**Hand-over note: laser welding arm, visit to a group of job shops**

They weld thin sheet parts in their own cells and pay for their own repairs. They want a floor-standing six-axis laser welding arm with a hollow wrist. It carries a 1,500 W fibre laser head with camera, filler wire from 300 mm spools, and a screen for the operator. With similar shops we expect 300 a year.

**Work**
- Payload 10 kg, its centre of mass up to 80 mm in front of the flange and 80 mm off its axis.
- Reach 1,454 mm, from waist axis to wrist centre.
- Tables are 900 mm high. With the nozzle pointing straight down it must weld 1,300 mm from the waist axis.
- Waist at least 150° each way. Waist, shoulder and elbow at least 150°/s.
- The nozzle returns to the seam within 0.1 mm.
- A part every 40 s, one swing out and one back, two shifts, 250 days a year, for ten years.

**Fit**
- Four M20 floor anchors on a 420 mm square; floor space 600 × 600 mm.
- Their crane lifts 500 kg, stand included.
- Their tools need a 62 mm spigot, eight M4 on a 56 mm circle and a 4 mm dowel.
- Some cells will get arc torches later: a 20 mm hose must run inside the forearm and out through the middle of the flange. Argon at 6 bar, in 8 mm tube, must reach an outlet that turns with the arm.

**Surroundings**
- 0 to 45 °C, IP54, 3 kW supply.

**Upkeep**
- Their fitter changes motors, belts and cables at the cell with hand tools.
- A three-month shutdown mustn't lose the arm's position.

**Price**
- About €15,000 to make, without laser source and control cabinet.

The designer's answer:

**Reach and the torque it costs**

I put the shoulder 170 mm in front of the waist axis, make the lower arm 620 mm long, and set the wrist centre 633 mm forward of the elbow and 200 mm above it. That gives 170 + 620 + √(633² + 200²) = 1,454 mm.

The table sets the height. With the nozzle down and 17 mm off the sheet, the wrist centre is 465 mm above the seam, so 1,365 mm above the floor. An arm standing on the floor has its shoulder at 425 mm and reaches √(1,284² − 940²) + 170 + 160 = 1,205 mm, which is too short. A 600 mm pedestal raises that to 1,568 mm.

The pedestal is a welded column, 300 mm square, of 20 mm plate. Under the shoulder's peak of 1,960 N·m it tilts by M·L/(E·I) = 1.96×10⁶ × 560 / (2.1×10⁵ × 2.94×10⁸) = 1.8×10⁻⁵ rad, or 0.03 mm at full reach. A 6 mm wall would let the nozzle sway by 0.08 mm as the arm stops. The foot is 500 mm square round the 420 mm anchor pattern.

The worst holding load is the arm stretched out level. I estimate 15 kg for the lower arm, 21 for the elbow with its drives, 5 for the wire feeder, 13 for the forearm and 3 for the wrist. The shoulder holds 9.81 × (10×1.46 + 15×0.31 + 21×0.73 + 5×0.84 + 13×1.14 + 3×1.28) ≈ 560 N·m. The elbow holds about 200 N·m by the same sum.

A 2 kW motor of 7.7 N·m on a 121:1 cycloidal reducer gives the shoulder 740 N·m after losses, and 3,500/121 × 6 = 174°/s. The elbow gets 1 kW and the same ratio; its reducer limits it to 245 N·m. Both motors sit in line with their reducers.

The lower arm hangs on one side of the shoulder. A fork would share the sideways bending, but needs a second large bearing and encloses the motor. With one side free, the motor comes out to the left and the arm comes off by six bolts to the right.

**What the links are made of**

Only 180 N·m is left at the shoulder, so the lower arm, elbow housing, forearm and wrist are aluminium A356, still to be specified as heat treated. Base and turret hardly load the drives, so they are cast iron, which is stiffer; the 500 kg limit allows it.

The price settles the process. Milled from solid, the forearm alone starts as a block of 477 × 195 × 168 mm, or 42 kg, for a link that weighs 13 kg with its motors in. Permanent moulds have to be paid off over 300 sets a year. Sand castings need only patterns, and cores form the cable rooms. They ask for 1.2° of draft, 2.5 mm of stock on machined faces, and feeding of the heavy hubs. Flat covers, motor plates and brackets are laser cut; shafts, hubs and gears are turned.

**Cables that have to turn**

Twelve cables and the argon tube must pass the waist. A motor on the waist axis would stand in their way, so I use a hollow reducer with a steel tube of 52 mm bore through it, and set the motor 104 mm aside. The reducer's 36.75:1 alone would give only 7.7 × 36.75 = 283 N·m. A 26:78 gear pair brings it to 110:1, 660 N·m after losses and 190°/s at the motor's limit. The stretched arm has about 80 kg·m² round the waist, so the 1,900 N·m peak reaches full speed in under 0.2 s.

The waist twists 500 mm of harness by 167°, or 334° a metre. The forearm's leads have 535 mm for 190°, or 355° a metre. I keep both under 360.

The torch hose decides the forearm. With the wrist motors behind the elbow, two drive shafts would have to nest round the hose inside the roll reducer's 36 mm bore. Round a 29 mm passage that leaves 3.5 mm a side for both, with their bearings. So the two 200 W motors lie across the forearm, and beside the hose only their leads go through the roll axis, along the roof of a 29 mm tube.

The roll axis has a 400 W motor, a 28:42 belt and a hollow 50:1 strain wave unit: 33 N·m rated. The bend axis has a 1:1 belt and a 100:1 unit: 40 N·m. The payload asks 10 × 9.81 × √(0.18² + 0.08²) = 19 N·m of either.

**Play at the nozzle**

For the last axis I would like a hollow strain wave unit too. The roll unit has a 36 mm bore and already a 147 mm flange; the fork is 136 mm wide inside, and I want a 44 mm bore. So I use gears round the bore: belt 20:64, bevels 16:32, spur gears 17:68, together 25.6:1 and 14 N·m. The payload takes 10 × 9.81 × 0.08 = 8 N·m.

Gears have play. Shims set the bevels, and an eccentric bush sets the spur pinion, until the flange has at most 2 minutes of play. At the nozzle, 160 mm off the axis, that is 0.09 mm. Seams should therefore be approached from one side. A dowel and a diamond pin locate each joint between tool adapter and head, so a changed head comes back to its place.

**Stops, assembly and repair**

At the waist a steel dog meets a block with polyurethane pads at about 168°. Shoulder and elbow have sleeved posts that meet cast lugs.

Base, waist reducer and turret are built as one unit and lifted onto the pedestal by two eye bolts. The lower arm follows. The upper arm is built on the bench: the forearm goes onto its reducer while the fork is empty, so a straight key reaches the screws. The harness up to the elbow cover goes in once the arm is together, through slit rubber bungs that pass round cables with their plugs on.

For the fitter, the heaviest motor weighs 9 kg. Input gears come out with their motors. Wrist belts lie under two covers and are tightened by sliding the motors. The wrist leads part at four connectors in the elbow cover, so that length can be renewed alone. The waist stop is changed from outside. The encoders have an 8.5 Ah battery; it is changed while their drives feed them, so that they keep their position. It sits behind the connector plate, beside the 220 V poles, so the cabinet must lock those off while it feeds the encoders.

**Check against the brief**

- Payload: met on all six axes for holding; the narrowest is the elbow, 200 of 245 N·m, on estimated masses.
- Reach: met, 1,454 mm. Nozzle down over the table: met, 1,568 mm.
- Waist swing: met by the arm itself, 167° each way; whether the laser's outside bundle has the slack for it is to be tested. Speed: met, 169°/s on all three axes.
- Return within 0.1 mm: not met if the nozzle comes from changing sides, and to be tested from one side; the last axis may use nearly all of it. So may the waist's gear pair, whose 0.16 mm of play gives 0.16/78/36.75 × 1,570 = 0.09 mm at full reach. Together they make 0.18 mm, so the waist too must come to each seam slowly and always turning the same way. The drag of its reducer then keeps the same flanks together, which leaves 0.18 − 0.09 = 0.09 mm. The reducers' own lost motion comes on top, and must be had from their makers; so does heat, 1,284 × 21.5×10⁻⁶ = 0.03 mm a degree, which the controller must correct against a fixed point.
- Life: 16 × 3,600/40 × 250 × 10 × 2 = 7.2 million swings: not met by the lower arm, to be tested for the rest. I estimate 70 MPa each way in the lower arm, where the casting bears about 75 for ten million. This is the thinnest margin I know of. If it breaks, the arm falls, so the casting must be thickened to 75/1.5 = 50 MPa at most, at some cost to the shoulder's 180 N·m.
- Hose: the tube has about 23 mm free beside the leads, so 20 mm passes. Its bending at the wrist is to be tested.
- Argon: met by layout, with 10 bar fittings and an outlet on the turret.
- Head, wire and screen: met, with a 1,500 W head and camera, a 300 mm spool and an 8 inch monitor.
- Anchors and tool face: met, with four 22 mm holes on a 420 mm square, and a 62 mm spigot, eight M4 on 56 mm and a 4 mm dowel. Floor space: met by the foot, 500 × 500 mm, but missed by the laser's bundle, which lies up to about 470 mm to the right of the foot's middle and 830 mm behind it, where 300 is allowed each way; the shops must be asked for that room. A cable ramp must come with the arm and cover it, so that nobody trips; its channel is at least 50 mm wide and high, for a bundle of 42 mm. It ends at the loop beside the foot, which the waist's swing draws up; the floor round that loop gets a painted mark when the arm is set up.
- Mass: met, at an estimated 360 kg. The eye bolts lie below the finished arm's centre of mass, so it needs a sling as well.
- IP54 and 0 to 45 °C: to be tested.
- 3 kW: to be tested. The motor ratings add up to 5.8 kW, so not all axes can work at full output together. The controller must cap their sum, and the swing be timed with that cap.
- Repairs: not met for the motors that hold the arm up. Motors, belts and cables come out with hand tools; times to be tested. But the brakes are in the motors, so the arm must be propped first. Two struts must come with it, which bolt across shoulder and elbow in one set pose, with the head hanging at its lowest, and carry the loaded arm. If a motor fails in another pose, the crane must hold the arm while the brakes are released one at a time and it is brought there, or, if a brake stays shut, until the new motor is in.
- Shutdown: met if the battery is changed every year. At 1 mA it lasts 8,500 hours, and nights and weekends use about 4,800 a year, and the shutdown 2,200 more at most.
- Price: not costed; all parts must be priced for 300 a year and added up against the €15,000 before release. Sand castings and laser-cut plates serve it.

Other trade-offs: the shoulder and elbow stops aren't shown to hold the drives' torque, 1,960 / 0.116 = 17 kN on the shoulder's post, and won't catch a runaway at full speed, and the waist stop's nose bends in one. That is a miss: all three must be sized to halt the loaded arm from full speed under power, even if they bend; this may cost some swing, of which the waist can spare 17° each way. The last three axes have software limits only. With this head on, the wrist stops 6° above straight, before the fibre plug meets the forearm. The laser's fibre, water and gas run outside the arm and limit some wrist poses.

The model below has neither the thicker lower arm, nor the stronger stops, nor the struts, nor the cable ramp. Release waits for all four. Next:

1. Find where the lower arm's stress peaks, thicken the casting there, and add up the shoulder's load again.
2. Work out the energy that each stop must take with its drive still pushing, then its size and the swing that it costs.
3. Set the pose for the struts, and work out their load, their length and their fixings on turret, lower arm and elbow housing.

design.py (build123d, millimetres) builds the pieces and their assembly, and ends with product, the parts list, where each made piece names the folder of its shop programs. Its other words: bodies: what moves as one, the first standing still; joins: how the copies of a body hold; joints: a tree, each at 0 in the pose drawn; couples: gears, screws, belts and cables; cables: drawn only; order: each copy with the way it comes from, and how far; show: about six seconds of the product at work; stands: false if it is held, hung or bolted down; mounted: what a wall, door or bench holds; yearly: how many are made in a year; spec: the ratings, loads, sizes and flows of such a product; drives: what moves each axis; tools: tool points with their payload; tolerances: datums, sizes and fits that matter, by piece. Part 1 of 5:

FILE: design.py
"""Six-axis laser welding arm on its pedestal: 1454 mm reach, 10 kg payload, hollow wrist."""

import math
from functools import cache
from typing import NamedTuple

from build123d import *


# ---------------------------------------------------------------- axes and pose
# Each link has its own frame: x forward, y to the robot's left, z up.
PEDESTAL_H = 600
SHOULDER = (170, 425)  # axis 2 from axis 1 and the underside of the foot: forward, up
ARM_L = 620  # axis 2 to axis 3
ROLL_Z = 200  # axis 3 to axis 4
FOREARM_L = 633  # axis 3 to the wrist centre, along axis 4
WRIST_L = 100  # wrist centre to the flange
LEAN, DROP, BEND = 60, 48, 104  # as it stands: lower arm back, forearm down from square, wrist down

BASE_FRAME = Pos(0, 0, PEDESTAL_H) * Rot(0, 0, -90)  # the turret stands at zero and shares it
ARM_FRAME = BASE_FRAME * Pos(SHOULDER[0], 0, SHOULDER[1]) * Rot(0, -LEAN, 0)
ELBOW_FRAME = ARM_FRAME * Pos(0, 0, ARM_L) * Rot(0, DROP, 0)
FOREARM_FRAME = ELBOW_FRAME * Pos(0, 0, ROLL_Z)
WRIST_FRAME = FOREARM_FRAME * Pos(FOREARM_L, 0, 0) * Rot(0, BEND - 90, 0)
TOOL_FRAME = WRIST_FRAME * Pos(0, 0, -WRIST_L)

# ---------------------------------------------------------------- shop standards
DRAFT, STOCK = 1.2, 2.5  # castings: degrees, and machining stock
LEAD_IN, EDGE = 0.5, 0.3  # chamfers
PLAY, TIGHT, GROUND = 0.04, 0.08, 0.1  # off a spigot, on a pressed sleeve, left for grinding
RING_FIT, SMALL_RING_FIT = 0.03, 0.01  # interference on the seats of ball bearings
NIP = 0.2  # left open under a cap, so that its screws clamp the bearing
PIN_FIT, PIN_COLLAR = 0.01, (3, 2)  # a diamond pin's shank is so much over size and its head under; its collar's width over the size, and height
GASKET_SHEET, GASKET_T = 1, 0.8  # as cut, and squeezed under its cover
COVER_T, PLATE_T, BRACKET_T, CORNER = 3, 4, 5, 6
PITCH = {3: 0.5, 4: 0.7, 5: 0.8, 6: 1, 8: 1.25, 10: 1.5, 12: 1.75, 16: 2}
TAP_DRILL = {3: 2.5, 4: 3.3, 5: 4.2, 6: 5, 8: 6.8, 10: 8.5, 12: 10.2, 16: 14}
CLEARANCE = {3: 3.4, 4: 4.5, 5: 5.5, 6: 6.6, 8: 9, 10: 11, 12: 13.5, 16: 18}
COUNTERBORE = {3: 6, 4: 8, 5: 10, 6: 11, 8: 15, 10: 18, 12: 20}
CAP_HEAD = {3: (5.5, 2.5), 4: (7, 3), 5: (8.5, 4), 6: (10, 5), 8: (13, 6), 10: (16, 8), 12: (18, 10), 16: (24, 14)}  # ISO 4762: diameter, key
WAYS = {"+X": Vector(1, 0, 0), "-X": Vector(-1, 0, 0), "+Y": Vector(0, 1, 0), "-Y": Vector(0, -1, 0), "+Z": Vector(0, 0, 1), "-Z": Vector(0, 0, -1)}
MIDDLE = [(0, 0)]


# ---------------------------------------------------------------- drawing aids
def polar(r, angle, centre=(0, 0)):
    return centre[0] + r * math.cos(math.radians(angle)), centre[1] + r * math.sin(math.radians(angle))


def ring(r, count, start=0, centre=(0, 0)):
    return [polar(r, start + 360 * k / count, centre) for k in range(count)]


def grid(us, vs):
    return [(u, v) for u in us for v in vs]


def point(axis, level, spot=(0, 0)):
    """A spot is (y, z) across X, (x, z) across Y and (x, y) across Z."""
    u, v = spot
    return Vector(*{"X": (level, u, v), "Y": (u, level, v), "Z": (u, v, level)}[axis[-1]])


def across(axis, level=0):
    """The sketch plane on which spots have those coordinates."""
    return {"X": Plane.YZ.offset(level), "Y": Plane.XZ.offset(-level), "Z": Plane.XY.offset(level)}[axis[-1]]


def seat(way, level, spot=(0, 0), turn=0):
    """The place of a round piece whose own z points that way."""
    return Plane(point(way, level, spot), x_dir=(0, 1, 0) if way[1] == "X" else (1, 0, 0), z_dir=WAYS[way]).location * Rot(0, 0, turn)


def wrap(circles, inset=0):
    """A face inside a line that runs anticlockwise round circles (u, v, r); r is negative in a hollow."""
    circles = [(Vector(u, v), r - inset) for u, v, r in circles]
    runs = []
    for (a, ra), (b, rb) in zip(circles, circles[1:] + circles[:1]):
        along, lean = (b - a).normalized(), (ra - rb) / (b - a).length
        out = along * lean + Vector(along.Y, -along.X) * math.sqrt(1 - lean**2)
        runs.append((a + out * ra, b + out * rb))
    edges = []
    for (start, end), (onward, _) in zip(runs, runs[1:] + runs[:1]):
        edges.append(Edge.make_line(start, end))
        if (onward - end).length > 1e-6:
            edges.append(Edge.make_tangent_arc(end, end - start, onward))
    return Face(Wire(edges))


def rounded(corners):
    """A face inside a polygon; a corner (u, v, r) is rounded, or chamfered if r is negative."""
    spots = [Vector(*c[:2]) for c in corners]
    if sum(a.cross(b).Z for a, b in zip(spots, spots[1:] + spots[:1])) < 0:
        return rounded(corners[::-1])
    circles = []
    for k, corner in enumerate(corners):
        r = corner[2] if len(corner) > 2 else 0
        back, on = (spots[k - 1] - spots[k]).normalized(), (spots[(k + 1) % len(spots)] - spots[k]).normalized()
        if r < 0:
            circles += [(*tuple(spots[k] - way * r)[:2], 0) for way in (back, on)]
        else:
            centre = spots[k] + (back + on) * (r / abs(on.cross(back).Z) if r else 0)
            circles.append((centre.X, centre.Y, math.copysign(r, on.cross(back).Z)))
    return wrap(circles)


def oblong(u0, u1, v0, v1, r=0):
    return rounded([(u0, v0, r), (u1, v0, r), (u1, v1, r), (u0, v1, r)])


def centred(w, h, r=0, spot=(0, 0)):
    return oblong(spot[0] - w / 2, spot[0] + w / 2, spot[1] - h / 2, spot[1] + h / 2, r)


def disc(d, spot=(0, 0)):
    return Face(Wire.make_circle(d / 2, Plane((*spot, 0))))


def flatted(d, flat):
    """The section of a shaft with a flat toward +u."""
    half = math.sqrt(flat * (d - flat))
    ends = [(d / 2 - flat, v) for v in (half, -half)]
    return Face(Wire([Edge.make_three_point_arc(ends[0], (-d / 2, 0), ends[1]), Edge.make_line(*ends[::-1])]))


def pad(face, axis, lo, hi, mode=Mode.ADD):
    """Extrudes a sketch between two levels, in the piece that is being built."""
    extrude(across(axis, lo) * face, amount=abs(hi - lo), dir=point(axis, hi - lo), mode=mode)


def pocket(face, axis, lo, hi):
    pad(face, axis, lo, hi, Mode.SUBTRACT)


def spin(profile, axis="Z", spot=(0, 0), mode=Mode.ADD):
    """Revolves corners (radius, level), in the piece that is being built."""
    place = seat("+" + axis, 0, spot)
    revolve(place * (Plane.XZ * rounded(profile)), Axis.Z.located(place), mode=mode)


def prism(face, axis, lo, hi):
    return Solid.extrude(across(axis, lo) * face, point(axis, hi - lo))


def tapered(face, axis, start, end, angle=DRAFT):
    """A prism that narrows from start to end."""
    plane, solid = across(axis, start), Solid.extrude_taper(face, (0, 0, abs(end - start)), angle)
    return plane * (solid if plane.z_dir.dot(point(axis, end - start)) > 0 else solid.mirror(Plane.XY))


def drafted(face, lo, hi, axis="Y"):
    """A prism that narrows both ways from the parting, which lies at 0."""
    return tapered(face, axis, 0, lo).fuse(tapered(face, axis, 0, hi))


def rod(d, axis, lo, hi, spot=(0, 0)):
    return prism(disc(d, spot), axis, lo, hi)


def turned(profile, axis="Z", spot=(0, 0)):
    """A body of revolution from corners (radius, level) or (radius, level, fillet)."""
    return seat("+" + axis, 0, spot) * Solid.revolve(Plane.XZ * rounded(profile), 360, Axis.Z)


def softened(solid, radius, keep):
    """The solid with a fillet on those edges whose middle passes the test."""
    return solid.fillet(radius, [e for e in solid.edges() if keep(e @ 0.5)])


class Cut(NamedTuple):
    """Round features that enter from one side: drill, tap, ream, sink (flat bottom) or bore."""

    kind: str
    way: Vector  # out of the metal
    mouths: list
    d: float
    depth: float
    lead: float = 0  # chamfer at the mouth
    through: bool = False
    fine: float = 0  # the pitch of a fine thread

    def pitch(self):
        return self.fine or PITCH[self.d]

    def core(self):
        """The drill that goes before a tap or reamer."""
        if self.kind == "ream":
            return self.d - (0.5 if self.d > 13 else 0.2)
        return self.d - self.fine if self.fine else TAP_DRILL[self.d]

    def drilled(self):
        return self.depth + (0 if self.through or self.kind not in ("tap", "ream") else 3 * self.pitch() if self.kind == "tap" else 2)

    def solids(self):
        r, lead = self.d / 2, self.lead
        profile = [(0, 0), (r + lead, 0), (r, -lead)] if lead else [(0, 0), (r, 0)]
        profile.append((r, -self.depth))
        if self.drilled() > self.depth:
            profile += [(self.core() / 2, -self.depth), (self.core() / 2, -self.drilled())]
        tool = turned([*profile, (0, -self.drilled())])
        return [Plane(mouth, z_dir=self.way).location * tool for mouth in self.mouths]

    def within(self, place):
        """The same features in the coordinates of a piece that stands at that place."""
        back = place.inverse()
        move = lambda p: (back * Pos(p)).position
        return self._replace(way=move(self.way) - move(Vector()), mouths=[move(p) for p in self.mouths])

    def from_behind(self):
        return self._replace(way=-self.way, mouths=[p - self.way * self.depth for p in self.mouths])


class Land(NamedTuple):
    """A milled flat: all that stands over the outline, up to the height, is cut away."""

    way: str
    level: float
    outline: Face
    height: float = 8

    def solids(self):
        return [prism(self.outline, self.way, self.level, self.level + self.height * (1 if self.way[0] == "+" else -1))]


class Notch(NamedTuple):
    """A slot as wide as its cutter, from its closed end to where it runs out of the face."""

    way: str
    level: float
    closed: tuple
    out: tuple
    depth: float = 3
    wide: float = 3

    def solids(self):
        up = 1 if self.way[0] == "+" else -1
        return [prism(wrap([(*spot, self.wide / 2) for spot in (self.closed, self.out)]), self.way, self.level - up * self.depth, self.level + up * 3)]


def zero_notch(way, level, closed, out, angle, centre=(0, 0)):
    """One of a pair across a joint, between two radii: a 3 mm gauge enters both when the joint stands at zero"""
    return Notch(way, level, polar(closed, angle, centre), polar(out, angle, centre))


def cut(kind, way, mouth, floor, d, spots=MIDDLE, **more):
    return Cut(kind, WAYS[way], [point(way, mouth, s) for s in spots], d, abs(mouth - floor), **more)


def machine(cuts):
    """Takes the features out of the piece that is being built."""
    add([solid for feature in cuts for solid in feature.solids()], mode=Mode.SUBTRACT)


def within(place, cuts):
    return [feature.within(place) for feature in cuts]


class Screws(NamedTuple):
    """Cap screws whose heads lie that way from the tapped face, which is at the level."""

    size: int
    length: int
    way: str
    level: float
    spots: list
    grip: float
    sunk: float = 0
    washer: tuple = ()  # bore, outside, thickness; it is part of the grip

    def above(self, height):
        return self.level + height * (1 if self.way[0] == "+" else -1)

    def clear(self):
        top = self.above(self.grip + self.sunk)
        hole = cut("drill", self.way, top, self.level, CLEARANCE[self.size], self.spots, through=True)
        kind, wide, floor = ("bore", self.washer[1] + 1, self.grip - self.washer[2]) if self.washer else ("sink", COUNTERBORE[self.size], self.grip)
        return [hole, cut(kind, self.way, top, self.above(floor), wide, self.spots)] if self.sunk else [hole]

    def tapped(self, through=0):
        depth = through or math.ceil(self.length - self.grip + 1.5 * PITCH[self.size])
        return [cut("tap", self.way, self.level, self.above(-depth), self.size, self.spots, through=bool(through))]

    def places(self, height=None):
        return [seat(self.way, self.above(self.grip if height is None else height), s) for s in self.spots]


class Dowels(NamedTuple):
    """Pins that stand half in each of two pieces, whose joint lies across that axis at the level. The last has a diamond head: it only clocks them about the first, or about a pilot."""

    d: int
    length: int
    axis: str
    level: float
    spots: list
    pilot: tuple = ()

    def holes(self, sign, through=0):
        """In the piece whose face looks that way."""
        depth = through or self.length / 2 + 1
        return [cut("ream", sign + self.axis, self.level, self.level + (-depth if sign == "+" else depth), self.d, self.spots, through=bool(through))]

    def recess(self, sign):
        """For the diamond pin's collar, which the other piece covers."""
        deep = PIN_COLLAR[1] + NIP
        return cut("sink", sign + self.axis, self.level, self.level + (-deep if sign == "+" else deep), self.d + PIN_COLLAR[0] + 1, self.spots[-1:])

    def place(self, way, k):
        """The foot of that pin, whose head looks that way; its x lies along the line from the pilot or the first pin to the last."""
        line = point(way, 0, self.spots[-1]) - point(way, 0, self.pilot or self.spots[0])
        return Plane(point(way, self.level, self.spots[k]), x_dir=line, z_dir=WAYS[way]).location * Pos(0, 0, -self.length / 2)


class Clip(NamedTuple):
    """A rubber-lined clamp, DIN 3016-1: the bundle's diameter, its way to the screw, the lining's straight run and its arc."""

    d: float
    reach: float
    run: float
    arc: float

    def height(self):
        return self.d / 2 + CLIP_LINER + CLIP_T


CLIP_W, CLIP_T, CLIP_LINER, CLIP_LEGS = 15, 1, 1.8, 2.2  # the band, the rubber in it, both legs under the screw
LARGE_CLIP, LOOP_CLIP, MIDDLE_CLIP, SMALL_CLIP = Clip(35, 28, 11, 308), Clip(25, 23, 9.5, 301), Clip(22, 21.5, 9, 299), Clip(15, 18, 7, 292)


# ---------------------------------------------------------------- bought drives
class Motor(NamedTuple):
    """AC servo motor: the flange face lies on z = 0, the shaft points to +z."""

    frame: float
    flange: float
    pilot: float
    circle: float  # of its four screws
    screw: int
    lengths: tuple  # stator, brake, encoder
    shaft: float
    shoulder: float  # where the shaft's seat begins
    reach: float
    key: tuple  # width, length; none: a flat
    rotor: tuple  # diameter, length
    plug: tuple  # diameter, height
    angled: bool = False  # low plugs, whose leads leave along the motor's side, toward +y

    def spots(self, centre=(0, 0)):
        return ring(self.circle / 2, 4, 45, centre)


MOTOR_130 = Motor(130, 12, 110, 145, 8, (104, 34, 30), 22, 15, 50, (6, 25), (66, 64), (24, 24))
MOTOR_80 = Motor(80, 9, 70, 90, 6, (100, 38, 22), 19, 5, 35, (6, 20), (42, 66), (16, 12))
MOTOR_60 = Motor(60, 6, 50, 70, 4, (62, 30, 20), 11, 4, 25, (), (28, 34), (12, 6), True)
LONG_MOTOR_60 = MOTOR_60._replace(lengths=(76, 28, 18), shaft=14, rotor=(28, 48), angled=False)
PILOT_H, SHAFT_FLAT, KEY_OUT, KEYWAY = 3, 1, 2.5, 2.8  # the key stands out, the hub is cut so deep


class Cycloid(NamedTuple):
    """Cycloidal reducer with its own main bearings: the flange seats on z = 0, the output looks to +z."""

    flange_d: float
    flange: float
    body_d: float
    back: float
    carrier_d: float
    face: float
    bore: float


WAIST_UNIT = Cycloid(250, 25, 199, 15, 165, 55, 68)
SHOULDER_UNIT = Cycloid(190, 24, 160, 21, 140, 40, 38)
ELBOW_UNIT = Cycloid(145, 20, 120, 20, 100, 36, 32)
WAIST_RATIO, SHOULDER_RATIO, ELBOW_RATIO, ROLL_RATIO, BEND_RATIO = 36.75, 121, 121, 50, 100

# ---------------------------------------------------------------- pedestal
PLATE = 20
PEDESTAL_X = -62  # its middle lies behind axis 1
PEDESTAL_TOP, COLUMN = (450, 440), 300
PEDESTAL_FOOT, ANCHORS, ANCHOR_D, GUSSET = 500, 420, 22, (85, 170)

# ---------------------------------------------------------------- base
FOOT_FRONT, FOOT_W, FOOT_T, BASE_REAR = 162, 320, 23, -285
DRUM_D, BASE_H, BASE_WALL = 316, 144, 11
TRUNK_H, TRUNK_W, TRUNK_FLARE = 132, 234, (-232, -262)  # the cable box behind the drum
DECK = (90, 110)
BASE_WINDOW = (-128, 128, 22, 112, 12)
FOOT_BOLTS = Screws(16, 45, "+Z", 0, grid((-135, 135), (-135, 135)), FOOT_T + 3, washer=(17, 30, 3))
FOOT_DOWELS, DOWEL = [(-98, -142), (98, 142)], (12, 30)
CARRIER_BOLTS = Screws(12, 40, "-Z", DECK[1], [polar(62, a + b) for a in (0, 120, 240) for b in (-22, 0, 22)], DECK[1] - DECK[0])
TUBE_SEAT, TUBE_BORE, TUBE_FLANGE, TUBE_TOP = 64, 52, (88, 5), 264
O_RING, O_RING_Z, O_RING_GROOVE = (60, 2), 100, (1.6, 2.5)  # bore, cord; depth, width
TUBE_SCREWS = Screws(5, 12, "-Z", DECK[0], ring(38, 3, 60), TUBE_FLANGE[1])
PANEL, PANEL_T = (-149, 149, 4, 128, 12), 6
PANEL_SCREWS = Screws(5, 16, "-X", BASE_REAR, grid((-139, -47, 47, 139), (13, 120)), GASKET_T + PANEL_T)
PANEL_IN, PANEL_OUT = BASE_REAR - GASKET_T, BASE_REAR - GASKET_T - PANEL_T
SOCKETS, SOCKET_CUTOUT = [(-85, 67), (-10, 67)], (35, 86)  # size 16 B heavy connectors, upright, with room for their levers and hoods
SOCKET_SCREWS = Screws(4, 10, "-X", PANEL_OUT, [(y + u, z + v) for y, z in SOCKETS for u, v in grid((-16, 16), (-51.5, 51.5))], 4)
BOARD, BOARD_AT, BOARD_HOLES, SPACER_H = (84, 44, 1.6), (56, 84), grid((-37, 37), (-17, 17)), 8
BOARD_SCREWS = Screws(3, 6, "+X", PANEL_IN + SPACER_H, [(BOARD_AT[0] + u, BOARD_AT[1] + v) for u, v in BOARD_HOLES], BOARD[2])
BATTERY_AT = (46, 42)
BATTERY_SCREWS = Screws(3, 8, "+X", PANEL_IN, [(BATTERY_AT[0] + u, BATTERY_AT[1]) for u in (-33, 33)], 3)
GAS_INLET, FITTING_D = (96, 40), 16
EARTH_SCREW = Screws(6, 12, "+Z", FOOT_T, [(-192, -143)], 1.6, washer=(6.4, 12, 1.6))
BULKHEAD, HARNESS_PORT, HARNESS_PORT_D = (-186, -176), (-35, 54), 52  # the cable box's front wall, and the way through it
# The waist's stop lies in a pocket on the cable box, and is changed from outside with the turret swung aside; its soft nose bends in a crash
STOP_Z, STOP_NOSE, STOP_REAR, STOP_PAD = (110, 140), (-146, -128, 14), -196, 10  # foot and top; the nose's root, tip and width; the far end; a pad's thickness
STOP_W, STOP_POCKET = STOP_NOSE[2] + 2 * STOP_PAD, (-234, -132)
STOP_SCREWS = Screws(8, 35, "+Z", STOP_Z[0], [(-166, 0), (-186, 0)], 21, 9)
LOW_PLUG, LOW_PORT, LOW_PORT_Y, LOW_GROOVE = (10, 8, 14, 3, 5), (14, 98), 152, (66, 6, 3)  # grease goes in under the waist reducer; the groove's end, width and depth
DRAIN = (-60, 100)  # for what splashes into the well

# ---------------------------------------------------------------- turret
TURRET_Z, TURRET_D, TURRET_TOP, PAD_Z = 147, 310, 250, 258
CASE_Z = DECK[1] + WAIST_UNIT.face  # where the waist reducer's flange seats
SKIRT_D, GEAR_ROOM = 294, (172, 240)
VOID = (97, 143, 192, 233)  # the cored ring in the drum: radii, levels
WAIST_GEARS = (2, 26, 78)  # module, pinion, centre gear
WAIST_MOTOR = (-WAIST_GEARS[0] * (WAIST_GEARS[1] + WAIST_GEARS[2]) / 2, 0)
GEAR_Z, GEAR_W, INPUT_D, INPUT_Z = 199, 20, 108, 202
PINION_HUB, PINION_WASHER = 36, (8.4, 30, 4)
BACKLASH = 0.04  # off each tooth, in modules
THIN_BEARING = (60, 78, 10)
THIN_JOURNAL, THIN_SEAT = THIN_BEARING[0] - PLAY / 2, THIN_BEARING[1] - RING_FIT  # the inner ring slides on, the outer one is pressed
TUBE_SHOULDER = GEAR_Z + GEAR_W - THIN_BEARING[2] - 1  # it stays clear of that inner ring, which finds its own level before its glue sets
CASE_BOLTS = Screws(10, 40, "-Z", CASE_Z, ring(116.5, 12, 15)[1:-1], WAIST_UNIT.flange)
DOG_Z, DOG_T, DOG_NOSE = CASE_Z - WAIST_UNIT.flange, 20, (104, 143, 20)  # it turns under the reducer's flange, and meets the stop; the nose's root, tip and width
DOG_BOLTS = Screws(10, 60, "-Z", CASE_Z, [polar(116.5, a) for a in (-15, 15)], WAIST_UNIT.flange + DOG_T)
GEAR_SCREWS = Screws(6, 20, "+Z", INPUT_Z, ring(47, 6), 10, 7)
WAIST_MOTOR_SCREWS = Screws(8, 25, "+Z", PAD_Z, MOTOR_130.spots(WAIST_MOTOR), MOTOR_130.flange)
MOTOR_BOSS = (20, 233)  # under the gear room's roof; they keep the holes of motor 1's front screws blind: width, level
WAIST_SEAL = (THIN_BEARING[0], 80, 8)
GREASE_PLUG, GREASE_WAY = (8, 8, 12, 3, 4), 5  # DIN 908: thread, length, collar, its thickness, key; the drill behind it
WAIST_PORTS = grid((-14,), (-60, 60))  # the grease leaves here, over the gears
EYES, EYE_BOLT = grid((-54,), (-102, 102)), (12, 20.5, 30, 10, 54, 30)  # DIN 580: thread, length, collar, its height, the ring's outside and bore
EYE_Z, EYE_SEAT_D = 240, 48  # the seats are sunk, so the lower arm passes over the ring while its buffer gives way
POST, POSTS, POST_Z = (48, 24), [(2, -118), (14, 99)], (254, 284)  # two posts carry the harness's clips; the right one is low, for the lower arm and the shoulder's loop
CLIP_X = (-12, 0)  # the middle of the bundle on each
TURRET_CLIP_SCREWS = [Screws(6, 12, "+Z", z, [(x + clip.reach, y)], CLIP_LEGS) for x, (_, y), z, clip in zip(CLIP_X, POSTS, POST_Z, (LOOP_CLIP, MIDDLE_CLIP))]
BOX_Y = (-168, 70)  # the junction box on the turret's back
BOX_SIDE = [(-228, TURRET_Z - 12), (20, TURRET_Z - 12), (-4, TURRET_TOP - 1, 45), (-158, TURRET_TOP - 1, 6), (-168, PAD_Z + 6, 3), (-228, PAD_Z + 6, 3)]
BOX_WINDOW, BOX_HATCH = (-210, -40, 163, 230, 12), (-210, -186, -128, 40, 10)
SIDE_PLATE = [(-225, 149, 6), (12, 149, 6), (-6, 245, 42), (-160, 245, 6), (-170, 257, 3), (-225, 257, 3)]
SIDE_SCREWS = Screws(5, 12, "-Y", BOX_Y[0], [(-217, 156), (-130, 155), (-20, 157), (-217, 240), (-130, 238), (-62, 238), (-20, 210)], GASKET_T + COVER_T)
WIRE_PORT, GAS_OUTLET = (-186, 212), (-102, 208)
LID = (-226, -171, -166, 66, 4)
LID_SCREWS = Screws(5, 12, "+Z", PAD_Z, [(-218, -142), (-218, -44), (-218, 54), (-178, -142), (-178, 54)], GASKET_T + COVER_T)
LID_PORT = (-198, -80)  # the gas tube comes to it between motor 1 and the lower arm's path
LID_GROMMET, SIDE_GROMMET = (16, 10, 22), (28, 18, 38)  # hole, bore, flange
RING_R, SHOULDER_Y, SHOULDER_MOTOR_Y = 100, -60, -14
UPRIGHT_SIDE = [(38, TURRET_Z, 0), (148, TURRET_Z, 0), (*SHOULDER, RING_R)]
UPRIGHT_FRONT = [(-22, 140), (72, 140), (86, 346), (6, 432), (6, 540), (-58, 540), (-58, 352)]
HAUNCH = [(138, 0, 156, 156), (170, 0, 155, 155), (203, 1, 154, 154), (236, 10, 147, 144), (270, 48, 121, 111), (308, 104, 94, 72), (348, 148, 76, 47)]  # level, centre, half length, half width
MOTOR_POCKET = 140
FEED_PAD, FEED_PAD_Y = [(60, 282), (100, 308, 12), (100, 350), (60, 350)], 36  # in the neck's corner; through it the riser feeds the rear cheek and the reducer's ring
LUG = (98, 126, -45, 540)  # on top of the ring: from, to, side, top
SHOULDER_SCREWS = Screws(8, 40, "-Y", SHOULDER_Y, ring(87.5, 16, 11.25, SHOULDER), SHOULDER_UNIT.flange)
SHOULDER_MOTOR_SCREWS = Screws(8, 25, "+Y", SHOULDER_MOTOR_Y, MOTOR_130.spots(SHOULDER), MOTOR_130.flange)
END_GRIP = 22  # of the screws that hold the input gears on the motor shafts
SHOULDER_STOP_R, SHOULDER_LUGS, SHOULDER_LUG_W, LUG_Y = 116, (-73.5, 208.5), 28, -93
SHOULDER_VENT, SHOULDER_VENT_Y = polar(77.5, 90, SHOULDER), 4
SPOOL_PAD, SPOOL_PAD_Y = (0, 200), 161
SPOOL_ARM, SPOOL_LEAN = (92, 500, 8), 41  # width, length, thickness; its slope
SPOOL_SCREWS = Screws(8, 20, "+Y", SPOOL_PAD_Y, [polar(r, -SPOOL_LEAN, SPOOL_PAD) for r in (-22, 22)], SPOOL_ARM[2])
MONITOR_FOOT_SCREWS = Screws(6, 16, "+Z", LUG[3], [((LUG[0] + LUG[1]) / 2, y) for y in (-33, -12)], BRACKET_T)

# ---------------------------------------------------------------- lower arm
ARM_Y, HUB_Y, ARM_RIM_Y = -97, -100, -134  # inner face, reducer seats, outer rim of the hubs
ARM_SIDE = [(0, 0, 97), (442, 345, -450), (162, 428, -170), (0, ARM_L, 80), (482, 330, 600)]
HOOD = [(40, -110, 100, 4), (110, -116, 66, 20), (180, -122, 32, 44), (250, -126, 10, 56), (320, -127, -1, 60), (390, -126, -1, 58), (460, -120, 8, 46), (530, -108, 50, 20), (600, -96, 84, 4)]  # level, back, front, height
HOOD_Y, ARM_WALL = -122, 9
RECESS_Y = -120
# Under the harness each recess's floor rises to a web, which carries the waist's swing from the hub to the hood and runs out in the tunnel
WEB_Y, WEB_RISE = -129, (10, 40)  # its face; where it rises, from the hub's middle
WEB_RUN_OUT = (-146, ARM_Y, ARM_Y, ARM_Y, -140)  # the line of its two slopes, at the tunnel's five levels
SHOULDER_RECESS = [(0, 0, 85), (-46, 150, 50)]
ELBOW_RECESS = [(0, ARM_L, 69), (-50, 505, 39)]
TUNNEL = [(120, -96, 4, -152), (220, -102, -4, -160), (320, -106, -17, -171), (420, -101, -17, -165), (520, -85, -10, -150)]  # level, back, front, outer side
SHOULDER_BOSS, ELBOW_BOSS = (142, -131), (108, -140)  # diameter, face
HUB_TURN = 44  # the line through the two groups of bolts
SHOULDER_BOLTS = Screws(12, 40, "-Y", HUB_Y, [polar(50, HUB_TURN + a + b) for a in (0, 180) for b in (-34, 0, 34)], 19, 12, (13, 24, 2.5))
ELBOW_BOLTS = Screws(10, 35, "-Y", HUB_Y, [polar(35, HUB_TURN + a + b, (0, ARM_L)) for a in (0, 180) for b in (-40, 0, 40)], 22, 18, (10.5, 20, 2))
HUB_PORTS = [(60, -62, (0, 0), SHOULDER_BOSS[1] + 2), (43, -46, (0, ARM_L), ELBOW_BOSS[1] + 2)]  # for grease: radius, angle, hub, the plug's seat
GREASE_GROOVE = (14, 3)  # in the hub's seat, from the port to the reducer's bore
SHOULDER_DOWEL = Dowels(12, 36, "Y", HUB_Y, [polar(55, HUB_TURN + 90)], (0, 0))
ELBOW_DOWEL = Dowels(8, 28, "Y", HUB_Y, [polar(38, HUB_TURN + 90, (0, ARM_L))], (0, ARM_L))
ELBOW_STOP_R = 96
STOP_POST, STOP_FOOT = (25, 38), (44, 8)  # diameter, length; the foot is sunk in the arm
STOP_BUFFER = (STOP_POST[0] - 0.4, 40, STOP_POST[1] - STOP_FOOT[1])  # it is stretched over the post
ARM_STOPS = Screws(10, 45, "+Y", ARM_Y - STOP_FOOT[1], [polar(SHOULDER_STOP_R, 100), polar(ELBOW_STOP_R, -107.5, (0, ARM_L))], 30, STOP_POST[1] - 30)
ARM_CLIPS = [(-44, 112, LOOP_CLIP), (-41, 538, LARGE_CLIP)]  # the harness is held at both mouths of the tunnel
ARM_CLIP_SCREWS = Screws(6, 12, "-Y", WEB_Y, [(x - clip.reach, z) for x, z, clip in ARM_CLIPS], CLIP_LEGS)

# ---------------------------------------------------------------- elbow housing
ELBOW_Y, ELBOW_MOTOR_Y = HUB_Y + ELBOW_UNIT.face, -22
LEG_SIDE, LEG_Y = [(0, 0, 77), (204, 126, 10), (140, 135, 8), (98, 106, -24)], (-61, 30)
LEG_ROOM = [(50, -8, 8), (184, 104, 4), (172, 117, 5), (141, 117, 5), (124, 72, 20), (50, 62, 8)]
ELBOW_LUGS, ELBOW_LUG_ROOTS = (82, -2), (ELBOW_MOTOR_Y + 4, -48)  # degrees, and levels; they stop the forearm thrown back, and let down
ELBOW_VENT = (-49, 0)
HOUSING_REAR, WING_FRONT, BARREL_FRONT, BARREL_R = 75, 186, 215, 83
HOUSING_FRONT = [(-176, 128, 8), (0, ROLL_Z, 84), (118, ROLL_Z, 56), (0, ROLL_Z, 84), (-134, 254, 26)]
HOUSING_ROOM = [(-158, 143, 8), (0, ROLL_Z, 67), (118, ROLL_Z, 34), (0, ROLL_Z, 67), (-132, 250, 14)]
WING_ROOM = (80, -56)  # its core follows the barrel into both corners, which keeps the walls even: radius, end
INLET, INLET_Z, INLET_D = (90, 182, -184, -120, 10), 84, 40  # where the harness comes in
INLET_AT = (134, -148)
ROLL_SEAT, ROLL_OUT, ROLL_IN = 175, 200, 135.5  # strain wave unit 32: flange, output face, input end
ROLL_UNIT = dict(flange_d=147, flange=11, body_d=115, back=32.5, front=21, out_d=97, in_d=54, shaft=44, bore=36)
ROLL_PAD = 125  # the face for motor 4
ELBOW_SCREWS = Screws(6, 30, "-Y", ELBOW_Y, ring(66.5, 16, 11.25), ELBOW_UNIT.flange)
ELBOW_MOTOR_SCREWS = Screws(6, 20, "+Y", ELBOW_MOTOR_Y, MOTOR_80.spots(), MOTOR_80.flange)
ROLL_SCREWS = Screws(5, 20, "+X", ROLL_SEAT, ring(66, 12, 15, (0, ROLL_Z)), ROLL_UNIT["flange"])
ROLL_PULLEY_SCREWS = Screws(4, 20, "-X", ROLL_IN, ring(22.5, 6), 14)  # about axis 4
FEEDER_PAD, FEEDER_PAD_Z = (82, 142, -52, 30, 8), 287
FEEDER_FOOT_SCREWS = Screws(8, 16, "+Z", FEEDER_PAD_Z, grid((98, 130), (-38, 16)), BRACKET_T)
ELBOW_PORT, ELBOW_PORT_D = (90, 80), 24  # the leads of motors 3 and 4 leave here, underneath
LEAD_CLIPS = [(-44, 162), (20, 165)]  # they hold those leads clear of the belt
LEAD_CLIP_SCREWS = Screws(6, 12, "-X", 100, [(y, z - SMALL_CLIP.reach) for y, z in LEAD_CLIPS], CLIP_LEGS)
LEAD_SOCKETS, LEAD_SOCKET_D, LEAD_PLUG_L = grid((-48, -76), (196, 224)), 16, 56  # M12 connectors in the cover part the harness for motors 5 and 6
WING_HOLES, WING_HOLE_X = grid((-125,), (190, 230)), 181  # two spot-faced M6 for the user's cables

# ---------------------------------------------------------------- forearm
ROOT_X, ROOT_R, ROOT_FACE, ROOT_BORE = 218, 72, 256, 100
CHEEK = [(284, 34, 24), (385, -392, -400), (FOREARM_L, 0, 62), (375, -477, 600), (284, 94, 24)]
FORK, FLOOR_Y, RIM_Y, COVER_Y = 68, 74, 84, 105  # from the middle: inner face, seats, joint, cover's crown
SCOOP = [(264, -ROOT_R - 2), (376, 12)]  # the slope under the root
ROOF_Z, FORK_X, RIM_W, COVER_WALL = 40, 466, 6, 4
MOTOR_Z = 77
HUB_FLANGE, HUB_SPIGOT = (136, 12), (106, 3)
ROOT_SCREWS = Screws(6, 25, "-X", ROOT_X, ring(60.5, 8, 22.5), HUB_FLANGE[1])
HUB_SCREWS = Screws(6, 55, "+X", ROLL_OUT, ring(36, 8, 22.5), 47, ROOT_FACE - ROLL_OUT - 47)
ROLL_TUBE = dict(d=34, bore=29, seat=40, lip=44, rear=62)  # open at both ends
V_RING = (31, 42, 6)  # bore as moulded, outside, fitted width; it seals that tube in the elbow cover
BEND_UNIT = dict(flange_d=90, flange=5, body_d=70, out_d=56, face=28, reach=25)
BEND_SCREWS = Screws(3, 10, "-Y", -FLOOR_Y, ring(40, 12, 15, (FOREARM_L, 0)), BEND_UNIT["flange"])
BEARING_Y = 72  # the shoulder behind the left cheek's bearing
BEND_DOWEL = Dowels(5, 16, "Y", -FLOOR_Y + BEND_UNIT["face"], [(0, 22)], (0, 0))  # in the wrist's frame


class Belt(NamedTuple):
    """A round-tooth timing belt, 9 wide, from the motor's pulley to the driven one."""

    pitch: float
    teeth: int
    small: int
    large: int

    def radii(self):
        return [n * self.pitch / math.tau for n in (self.small, self.large)]

    def centres(self):
        (r1, r2), c = self.radii(), self.pitch * self.teeth / 2
        for _ in range(20):
            a = math.asin((r2 - r1) / c)
            c = (self.pitch * self.teeth - r1 * (math.pi - 2 * a) - r2 * (math.pi + 2 * a)) / (2 * math.cos(a))
        return c


ROLL_BELT, BEND_BELT, TWIST_BELT = Belt(5, 84, 28, 42), Belt(3, 188, 30, 30), Belt(3, 250, 20, 64)
BELT_W, PULLEY_HUB, PULLEY_FACE, PULLEY_FLANGE = 9, 6.5, 10.5, 1
TOOTH_FORM = {3: dict(back=0.8, land=0.38, high=1.15, wide=1.7, groove=1.28), 5: dict(back=1.17, land=0.57, high=1.94, wide=2.8, groove=2.16)}
PULLEY_FROM = PLATE_T + 0.5  # from the motor's flange to the pulley's hub
BELT_FROM = PULLEY_FROM + PULLEY_HUB + PULLEY_FLANGE + PULLEY_FACE / 2
ROLL_MOTOR = (ROLL_BELT.centres(), ROLL_Z)
BEND_MOTOR, TWIST_MOTOR = [(FOREARM_L - math.sqrt(belt.centres() ** 2 - MOTOR_Z**2), MOTOR_Z) for belt in (BEND_BELT, TWIST_BELT)]
FOREARM_PORT, FOREARM_SLOT = ((BEND_MOTOR[0] + TWIST_MOTOR[0]) / 2, 0), (20, 74)  # the leads of motors 5 and 6 come up here, straight under their plugs
PLATE_EARS, PLATE_SLOT = 45, 4
PLATE_OVER = 4  # motor 4's plate is so much wider than its motor on each side, and covers the housing's window wherever it is slid
EAR_DROP = 12  # it brings the front screw of a wrist motor's plate between the belt's strands, where the key reaches it
ROLL_PLATE_SCREWS = Screws(4, 10, "+X", ROLL_PAD, [(ROLL_MOTOR[0], ROLL_Z + v) for v in (-PLATE_EARS, PLATE_EARS)], PLATE_T)
BEND_PLATE_SCREWS = Screws(4, 12, "-Y", -FLOOR_Y, [(BEND_MOTOR[0] + side * PLATE_EARS, MOTOR_Z - side * EAR_DROP) for side in (-1, 1)], PLATE_T)
TWIST_PLATE_SCREWS = Screws(4, 12, "+Y", FLOOR_Y, [(TWIST_MOTOR[0] + side * PLATE_EARS, MOTOR_Z - side * EAR_DROP) for side in (-1, 1)], PLATE_T)
SMALL_MOTOR_SCREWS = Screws(4, 10, "-Z", 0, MOTOR_60.spots(), MOTOR_60.flange)  # in the motor's own frame


def along_rim(circles, inset, near):
    """The spots on the line that runs so far inside an outline, next to the given ones."""
    line = wrap(circles, inset).outer_wire()
    return [tuple(round(v, 1) for v in line.distance_to_with_closest_points(Vector(*spot))[1])[:2] for spot in near]


COVER_SPOTS = along_rim(CHEEK, 7, [(272, 106), (368, 120), (494, 106), (587, 78), (690, -20), (620, -56), (543, -22), (388, 10), (272, 22)])
COVER_GRIP, COVER_BOSS = 9, 12.6
RIGHT_COVER_SCREWS, LEFT_COVER_SCREWS = [Screws(4, 16, way, side * RIM_Y, COVER_SPOTS, COVER_GRIP, COVER_Y - RIM_Y - COVER_GRIP) for way, side in (("-Y", -1), ("+Y", 1))]
REAR_SPOTS = along_rim(HOUSING_FRONT, 7, [(-180, 124), (-90, 118), (10, 116), (130, 146), (174, 200), (130, 254), (10, 284), (-75, 282), (-152, 274)])
REAR_SCREWS = Screws(4, 12, "-X", HOUSING_REAR, REAR_SPOTS, GASKET_T + COVER_T)
COVER_X = REAR_SCREWS.above(REAR_SCREWS.grip)

# ---------------------------------------------------------------- wrist
WRIST_Y, WRIST_TOP, WRIST_FOOT = 66, 41, -72
BARREL = [(50, -WRIST_Y - STOCK), (50, -42, 6), (41, -32, 6), (41, 28, 6), (45, 36, 6), (45, WRIST_Y + STOCK)]  # radius, level
NECK_R, BULGE_R, NOSE_R = 49, 21, 40.5
TOOL_BORE = 44
TWIST_GEARS, BEVELS = (1, 17, 68), (1, 16, 32)  # module, pinion, wheel
MESH_IN = 0.1  # the pinion's eccentric bush and the bevel wheel's shim each close their mesh by so much, which leaves 0.015 of backlash at most
OFFSET = (0, TWIST_GEARS[0] * (TWIST_GEARS[1] + TWIST_GEARS[2]) / 2 - MESH_IN)  # the pinion's axis, beside the bore
BEND_OUT = -FLOOR_Y + BEND_UNIT["face"]
OUTPUT_SCREWS = Screws(4, 20, "+Y", BEND_OUT, ring(18, 8, 22.5), 14)
SMALL_BEARING, SMALL_SHOULDER, SHIM = (10, 26, 8), 22, (10, 16, 0.5)  # a 6000; the bore between a pair; a DIN 988 ring, chosen to set the bevel gears
SMALL_JOURNAL, SMALL_SEAT = SMALL_BEARING[0] - SMALL_RING_FIT, SMALL_BEARING[1] - SMALL_RING_FIT  # the inner rings slide on and are clamped, the outer ones are pressed
BUSH_D, BUSH_Z, BUSH_THROW = 31, (-52.5, -20), 0.5  # the pinion's bearings lie off the middle of their bush: 10 degrees of it move the pinion by 0.09
BUSH_AT = (BUSH_THROW, OFFSET[1])
# Two cone-point screws in a V groove turn the bush, one against the other, lock it, and draw it up to its shoulder
GROOVE_Z, GROOVE_DEPTH, BUSH_SCREW, BUSH_SCREW_LIFT = -36, 2.5, (4, 10, 0.8), 0.3  # the screw's thread, length and tip; how far it stands over the groove's middle
BUSH_SCREWS, BUSH_SCREW_X = [(OFFSET[1] + v, GROOVE_Z + BUSH_SCREW_LIFT) for v in (-4, 4)], 24.5
TRUNNION_Y, TRUNNION_PILOT, TRUNNION_LIP = (63, 84), 44, 64
TRUNNION_SCREWS = Screws(3, 20, "+Y", WRIST_Y, ring(25.5, 6), 14, 4)
SLEEVE_D, SLEEVE_LIP, SLEEVE_FOOT = 48, (53, 2), -57.5
PLUG_Z = 46
FLANGE_BEARING, FLANGE_BEARING_Z = (60, 76, 8), -78
FLANGE_JOURNAL = FLANGE_BEARING[0] - SMALL_RING_FIT
TWIST_GEAR_Z, GEAR_FLOOR, GEAR_SEAL, FLANGE_SEAL = (-66, -54), -67, (48, 58, 4), (65, 72, 4)
JOURNAL_TOP, HOUSING_TOP = GEAR_FLOOR - NIP, WRIST_FOOT - NIP  # gear and housing bear on the bearing's rings alone
TWIST_GEAR_SCREWS = Screws(3, 12, "+Z", JOURNAL_TOP, ring(26, 8, 22.5), 5.5 + NIP)
HOUSING_Z, NOSE_Z = -85, -94
HOUSING_SCREWS = Screws(3, 16, "-Z", WRIST_FOOT, [*(polar(44.5, a) for a in (-157.5, -112.5, -67.5, -22.5, 22.5, 157.5)), *grid((-19.5, 19.5), (45.5,))], 9.5, 3.5)
SPIGOT = (62, 6)
FLANGE_PIN, PIN = [polar(28, 22.5)], (4, 10)
GEAR_BORES, FLATS = (7, 10), {7: 0.8, 10: 1}  # the bevel gears and the twist pulley are clamped endwise, and sit on flats so deep

# ---------------------------------------------------------------- tool, in the flange's frame
ADAPTER_D, ADAPTER_Z = 78, (-20, 4)
ADAPTER_SCREWS = Screws(4, 20, "-Z", 0, ring(28, 8), 14, 6)
HEAD_ARM_W, HEAD_ARM_T, HEAD_PLATE_X, HEAD_X = 76, 20, 118, 130
HEAD_ARM_SCREWS = Screws(6, 30, "-Z", ADAPTER_Z[0], ring(32, 4, 67.5), HEAD_ARM_T)
HEAD_ARM_DOWELS = Dowels(5, 16, "Z", ADAPTER_Z[0], [polar(33, 112.5), polar(30, 292.5)])  # they fit one way only
HEAD_PLATE = (-30, 30, -212, 8, 4)
HEAD_PLATE_SCREWS = Screws(6, 20, "+X", HEAD_PLATE_X, [(y, ADAPTER_Z[0] - HEAD_ARM_T / 2) for y in (-13, 0, 13)], 5.5, 6.5)
HEAD_PLATE_DOWELS = Dowels(5, 16, "X", HEAD_PLATE_X, [(y, ADAPTER_Z[0] - HEAD_ARM_T / 2) for y in (-24, 24)])
HEAD_SCREWS = Screws(5, 20, "-X", HEAD_X, grid((-16, 16), (-165, -75)), HEAD_X - HEAD_PLATE_X)
HEAD_DOWELS = Dowels(5, 16, "X", HEAD_X, grid((0,), (-165, -75)))
HEAD_FRONT, HEAD_W, HEAD_Z = 205, 52, (-183, -47, 22, 76)
FIBRE_X, SOCKET_TOP, FIBRE_TOP, NIPPLE_L = 182, 163, 257, 30
NOZZLE_X, NOZZLE_Z = 160, (-200, -260, -301, -348)
CAMERA, CAMERA_Z = (165, -81), (-101, -54, 9, 56, 92)
LAMP_NECK = [(FIBRE_X, -24, 140), (FIBRE_X, -60, 140), (198, -73, 60), (198, -72, -130), (205, -55, -270), (205, -55, -305)]
GUIDE_D, GUIDE_BORE, GUIDE_Y, GUIDE_TOP, GUIDE_DROP, GUIDE_R, GUIDE_ANGLE, GUIDE_TIP = 6, 2, 47, -205, 113, 36, 62, 20
HOLDER_W, HOLDER_T, HOLDER_Z = 16, 8, (-264, -244, -150)
HOLDER_SCREWS = Screws(4, 16, "+Y", HEAD_W / 2, [(NOZZLE_X, z) for z in (-174, -160)], HOLDER_T)
SET_SCREW = (4, 6)

# ---------------------------------------------------------------- wire feed and monitor
FEEDER_AXIS, FEEDER_SIDE = (110, 362), 62  # in the elbow's frame
FEEDER_BOX, FEEDER_MOTOR, FEEDER_GEARBOX = (62, 158, 310, 440), (76, -172, -78), (58, -8)
WIRE_LINE = (27, 415)  # where the wire passes the feeder
FEEDER_BRACKET = (78, 150, 400)  # rear, front, top
FEEDER_SCREWS = Screws(6, 16, "+Y", FEEDER_SIDE, grid((90, 138), (335, 385)), BRACKET_T)
FEEDER_MOTOR_SCREWS = Screws(4, 12, "+Y", FEEDER_MOTOR[2], ring(33.5, 4, 45, FEEDER_AXIS), 5)
PRESSURE_ARM_SCREW = Screws(5, 20, "+Z", FEEDER_BOX[3], [(FEEDER_BOX[0] + 24, WIRE_LINE[0] + 12)], 12)
SPOOL_TAIL, SPOOL_ALONG, SPOOL_BEND, SPOOL_TAB, CONDUIT_AT = 40, 252, 12, 92, 58
SPOOL_FRAME = BASE_FRAME * Plane(point("Y", SPOOL_PAD_Y, SPOOL_PAD), x_dir=point("Y", 0, polar(-1, -SPOOL_LEAN)), z_dir=(0, 1, 0)).location
SPOOL_D, SPOOL_W, SPOOL_BORE, SPOOL_FROM = 300, 100, 52, SPOOL_ARM[2] + 8  # a D 300 wire spool
SPOOL_SCREW = Screws(12, 25, "-Z", SPOOL_ARM[2], [(SPOOL_ALONG, 0)], SPOOL_ARM[2])
MONITOR, MONITOR_TILT, MONITOR_Y, MONITOR_BEND, MONITOR_UP = (196, 152, 24), 26, 58, 216, 36
MONITOR_FRAME = BASE_FRAME * Pos(MONITOR_BEND, MONITOR_Y, LUG[3]) * Rot(0, 90 - MONITOR_TILT, 0) * Rot(0, 0, 90) * Pos(0, MONITOR_UP, 0)
MONITOR_TAB = (68, 74)  # width and length of the bracket's upright
MONITOR_SCREWS = Screws(4, 10, "-Z", 0, grid((-22, 22), (22,)), BRACKET_T)  # in the monitor's own frame

# ---------------------------------------------------------------- harness: each cable's diameter, and its place in the bundle
OUTER_LANES = [(d, polar(19, angle)) for d, angle in ((10, 22.5), (6, 67.5), (10, 157.5), (6, 202.5), (8, 292.5))]  # motors 1 and 2, gas
MIDDLE_LANES = list(zip((7, 5, 5, 5), ring(10, 4)))  # motors 3 and 4
INNER_LANES = list(zip((5, 5, 5, 5), ring(4.5, 4, 45)))  # motors 5 and 6
PORT_LANES = list(zip((7, 5, 5, 5), ring(5, 4)))  # motors 3 and 4 by themselves
SNUG = 0.8  # in the shoulder's sleeve the cables lie side by side, at this share of their distance in the bungs
BUNG_T, BUNG_OVER, BUNG_GRIP, BUNG_SLIT = 6, 1.5, 0.5, 0.2  # rubber bungs: thickness, over their bore, under their cables, the cut to each hole
BASE_BUNG, INLET_BUNG, PORT_BUNG = (sum(BULKHEAD) / 2, *HARNESS_PORT), (*INLET_AT, 110), (*ELBOW_PORT, 142)
FOREARM_BUNG, PORT_MOUTH = (*FOREARM_PORT, ROOF_Z + 2), (*ELBOW_PORT, 122)

# ---------------------------------------------------------------- castings
# Each has an outside, the rooms that cores leave in it, and a list of what is machined.
def casting(outside, rooms):
    """Starts the piece that is being built as it comes from the foundry."""
    add(outside)
    for room in rooms:
        add(room, mode=Mode.SUBTRACT)


def whole(way, level, height=12):
    """A face that is milled right across."""
    return Land(way, level, oblong(-900, 900, -900, 900), height)

def grease_ports(way, face, end, spots):
    """Threads for screw plugs in that face, and the drilled way on to the grease."""
    size, length = GREASE_PLUG[:2]
    return [cut("tap", way, face, face + math.copysign(length + 2, end - face), size, spots, fine=1), cut("drill", way, face, end, GREASE_WAY, spots, through=True)]


@cache
def base_outside():
    r, low, half, (neck, flare) = DRUM_D / 2, -STOCK, TRUNK_W / 2, TRUNK_FLARE
    rear, top = BASE_REAR - STOCK - 3, BASE_H + STOCK
    side = [(-60, half), (neck, half, 24), (flare, FOOT_W / 2 - 3, 20), (rear, FOOT_W / 2 - 3)]
    with BuildPart() as base:
        foot = rounded([(rear, -FOOT_W / 2), (FOOT_FRONT, -FOOT_W / 2, 14), (FOOT_FRONT, FOOT_W / 2, 14), (rear, FOOT_W / 2)])
        add(softened(tapered(foot, "Z", low, FOOT_T + 1), 3, lambda p: p.Z > FOOT_T and p.X > rear + 2))
        spin([(0, low), (r, low), (r - 3, top), (0, top)])
        trunk = tapered(rounded(side + [(x, -y, *more) for x, y, *more in side[::-1]]), "Z", low, TRUNK_H)
        add(softened(trunk, 10, lambda p: p.Z > TRUNK_H - 1 and rear + 5 < p.X < -70))
        # the well for the reducer, with its seat
        seat_r, floor = WAIST_UNIT.carrier_d / 2 + 9, DECK[1] - 3
        well = turned([(0, DECK[1] + 5), (seat_r, DECK[1] + 5, 2), (seat_r + 1, floor, 4), (r - 12.5, floor, 6), (r - 11, top + 1), (0, top + 1)])
        add(well, mode=Mode.SUBTRACT)
    return base.part


@cache
def base_rooms():
    r, boss = DRUM_D / 2 - BASE_WALL - 2, DECK[0] - STOCK
    y0, y1, z0, z1, corner = BASE_WINDOW
    under = turned([(0, -10), (r + 2, -10), (r, DECK[0] + 3, 10), (90, DECK[0] + 3, 3), (85, boss, 3), (TUBE_SEAT / 2 - 3, boss), (TUBE_SEAT / 2 - 3, BASE_H), (0, BASE_H)])
    half = TRUNK_W / 2 - BASE_WALL - 2
    trunk = prism(oblong(-half, half, 12, TRUNK_H - BASE_WALL, corner), "X", TRUNK_FLARE[1] - 2, -100) - rod(DRUM_D, "Z", DECK[0], BASE_H)
    under -= prism(oblong(LOW_PORT[0] - 11, LOW_PORT[0] + 11, LOW_PORT[1] - 11, DECK[1], 6), "Y", 84, DRUM_D)  # the rib round the grease way
    bulkhead = prism(oblong(-DRUM_D, DRUM_D, 0, BASE_H), "X", *BULKHEAD) - rod(HARNESS_PORT_D, "X", *BULKHEAD, HARNESS_PORT)
    trunk = trunk - bulkhead - prism(rounded([(STOP_POCKET[0] - 8, BASE_H), (STOP_POCKET[0] - 8, 102, 6), (STOP_REAR - 14, 102, 6), (STOP_REAR - 2, 87, 6), (-100, 87), (-100, BASE_H)]), "Y", -26, 26)  # under the stop
    return [under, trunk, prism(oblong(y0, y1, z0, z1, corner), "X", BASE_REAR - 10, TRUNK_FLARE[1])]


BASE_CUTS = [
    whole("-Z", 0), whole("+Z", BASE_H), whole("-X", BASE_REAR),
    cut("bore", "-Z", DECK[0] - STOCK - 1, DECK[0], 180),
    cut("bore", "+Z", DECK[1] + 5, DECK[1], WAIST_UNIT.carrier_d, lead=LEAD_IN),
    cut("bore", "-Z", DECK[0], DECK[1], TUBE_SEAT, lead=1, through=True),
    *CARRIER_BOLTS.clear(), *TUBE_SCREWS.tapped(), *PANEL_SCREWS.tapped(),
    cut("drill", "-Z", 0, FOOT_T + 1, CLEARANCE[16], FOOT_BOLTS.spots, through=True),
    cut("ream", "-Z", 0, FOOT_T + 1, DOWEL[0], FOOT_DOWELS, lead=LEAD_IN, through=True),
    cut("sink", "+Z", FOOT_T + 2, FOOT_T, 32, FOOT_BOLTS.spots),
    cut("sink", "+Z", FOOT_T + 2, FOOT_T, 15, EARTH_SCREW.spots), *EARTH_SCREW.tapped(),
    Land("+Z", STOP_Z[0], oblong(*STOP_POCKET, -STOP_W / 2 - 0.1, STOP_W / 2 + 0.1, 8), BASE_H - STOP_Z[0]), *STOP_SCREWS.tapped(),
    Notch("+Z", DECK[1], (LOW_PORT[0], LOW_GROOVE[0]), (LOW_PORT[0], TUBE_SEAT / 4), *LOW_GROOVE[:0:-1]),
    cut("drill", "+Z", DECK[1] - LOW_GROOVE[2], LOW_PORT[1], 6, [(LOW_PORT[0], LOW_GROOVE[0])]),
    cut("sink", "+Y", DRUM_D / 2, LOW_PORT_Y, LOW_PLUG[2] + 1, [LOW_PORT]), cut("tap", "+Y", LOW_PORT_Y, LOW_PORT_Y - 10, LOW_PLUG[0], [LOW_PORT], fine=1),
    cut("drill", "+Y", LOW_PORT_Y, LOW_GROOVE[0] - 3, 8.5, [LOW_PORT]),
    cut("drill", "+Z", DECK[1] - 3, DECK[0] + 3, 6, [DRAIN], through=True), Notch("-Z", 0, (DRAIN[0], 124), (DRAIN[0], FOOT_W / 2 + 6), *LOW_GROOVE[:0:-1]),
    zero_notch("+Z", BASE_H, DRUM_D / 2 - 8, DRUM_D / 2 + 2, 90),
]


def make_base():
    with BuildPart() as base:
        casting(base_outside(), base_rooms())
        machine(BASE_CUTS)
    return base.part


def haunch(wall=0):
    """The drum, which sweeps up into the shoulder."""
    return Solid.make_loft([Wire([Edge.make_ellipse(a - wall, b - wall, Plane((x, 0, z)))]) for z, x, a, b in HAUNCH])


@cache
def turret_outside():
    low, (x, z) = TURRET_Z - STOCK, SHOULDER
    with BuildPart() as turret:
        add(haunch())
        pocket(rounded([(-200, TURRET_TOP), (53, TURRET_TOP, 26), (66, 360), (-200, 360)]), "Y", -200, 200)  # the saddle for motor 1 and the harness
        upright = (drafted(wrap(UPRIGHT_SIDE), -70, 95) & prism(rounded(UPRIGHT_FRONT), "X", 0, 300)).solid()
        add(upright)
        add(tapered(disc(2 * RING_R - 4, SHOULDER), "Y", SHOULDER_Y + 14, SHOULDER_Y - STOCK))
        add(softened(drafted(rounded(BOX_SIDE), BOX_Y[0] - STOCK, BOX_Y[1]), 8, lambda p: p.Y > BOX_Y[1] - 0.1 and p.X < -220))
        add(drafted(oblong(WAIST_MOTOR[0] - 70, 52, 215, PAD_Z + 4, 4), -70, 70))  # pad for the motor and the seal
        add(drafted(oblong(LUG[0], LUG[1], z + 50, LUG[3] + 2, 4), LUG[2], 4))
        for angle in SHOULDER_LUGS:
            add(tapered(wrap([(*polar(r, angle, SHOULDER), SHOULDER_LUG_W / 2 + 1.6) for r in (86, SHOULDER_STOP_R)]), "Y", 0, LUG_Y))
        add(tapered(wrap([(*spot, 20) for spot in SPOOL_SCREWS.spots]), "Y", 110, SPOOL_PAD_Y + STOCK))
        for post, top in zip(POSTS, POST_Z):
            pad(centred(*POST, 6, post), "Z", TURRET_TOP - 12, top + STOCK)
        split(bisect_by=Plane.XY.offset(low))
    return turret.part


@cache
def turret_rooms():
    (r0, r1, z0, z1), (x, z), half = VOID, SHOULDER, MOTOR_POCKET / 2
    pilot, skirt, chamber = WAIST_UNIT.body_d / 2 - STOCK, SKIRT_D / 2 - STOCK, GEAR_ROOM[0] / 2
    roof = CASE_Z + WAIST_UNIT.back + 4
    gears = turned([(0, 130), (skirt, 130), (skirt, CASE_Z - STOCK, 2), (pilot, CASE_Z - STOCK), (pilot, roof - STOCK, 2), (chamber, roof - STOCK), (chamber, GEAR_ROOM[1], 8), (33, GEAR_ROOM[1]), (33, PAD_Z + 10), (0, PAD_Z + 10)])
    bosses = [wrap([(u * out, v * out, MOTOR_BOSS[0] / 2) for out in (1, 1.2)]) for u, v in WAIST_MOTOR_SCREWS.spots if math.hypot(u, v) < chamber]  # each runs on into the wall
    gears = gears.cut(*(softened(prism(boss, "Z", MOTOR_BOSS[1], PAD_Z), 3, lambda p: p.Z < MOTOR_BOSS[1] + 0.1) for boss in bosses))
    pinion = turned([(0, GEAR_Z - 7), (33, GEAR_Z - 7, 4), (33, PAD_Z + 10), (0, PAD_Z + 10)], spot=WAIST_MOTOR)
    # the ring round the gears, the junction box and the neck are one room
    void = turned([(r0, z0, 6), (r1, z0, 6), (r1 - 3, z1 - 20, 12), (r1 - 18, z1, 6), (r0, z1, 6)])
    box = prism(oblong(*BOX_WINDOW), "Y", BOX_Y[0] - 10, BOX_Y[1] - 10) - turned([(0, 130), (TURRET_D / 2 + 1, 130), (TURRET_D / 2 + 1, z0 + 1, 6), (r0 + 8, z0 + 1), (r0 + 8, PAD_Z), (0, PAD_Z)])
    neck = prism(rounded([(r0 + 2, z0 + 4, 6), (156, z0 + 4, 6), (221, 343, 8), (83, 343, 8), (76, 256, 6), (r0 + 2, 252, 6)]), "Y", -22, 62)
    hatch = prism(oblong(*BOX_HATCH), "Z", 200, PAD_Z + 14)
    cone = (haunch(14) & prism(rounded([(66, z0 + 10), (170, z0 + 10), (190, 312), (73, 312)]), "Y", -150, 150)) - rod(2 * r0 - 1, "Z", z0, 252)
    hollow = void.fuse(box, neck, cone, hatch) - rod(88, "Z", 150, PAD_Z, WAIST_MOTOR) - prism(oblong(-45, 45, r1 - 10, 170), "Z", 150, PAD_Z)
    hollow = hollow.cut(*(rod(24, "Z", EYE_Z - 35, PAD_Z, spot) for spot in EYES), prism(rounded(FEED_PAD), "Y", FEED_PAD_Y, 100))
    reducer = rod(SHOULDER_UNIT.body_d - 2 * STOCK, "Y", SHOULDER_Y - 10, SHOULDER_Y + SHOULDER_UNIT.back + 1 - STOCK, SHOULDER)
    motor = prism(oblong(x - half, x + half, z - half, z + half, 16), "Y", SHOULDER_MOTOR_Y + STOCK, 100)
    return [gears, pinion, hollow, reducer, rod(MOTOR_130.pilot - 2 * STOCK, "Y", SHOULDER_Y, 0, SHOULDER), motor]
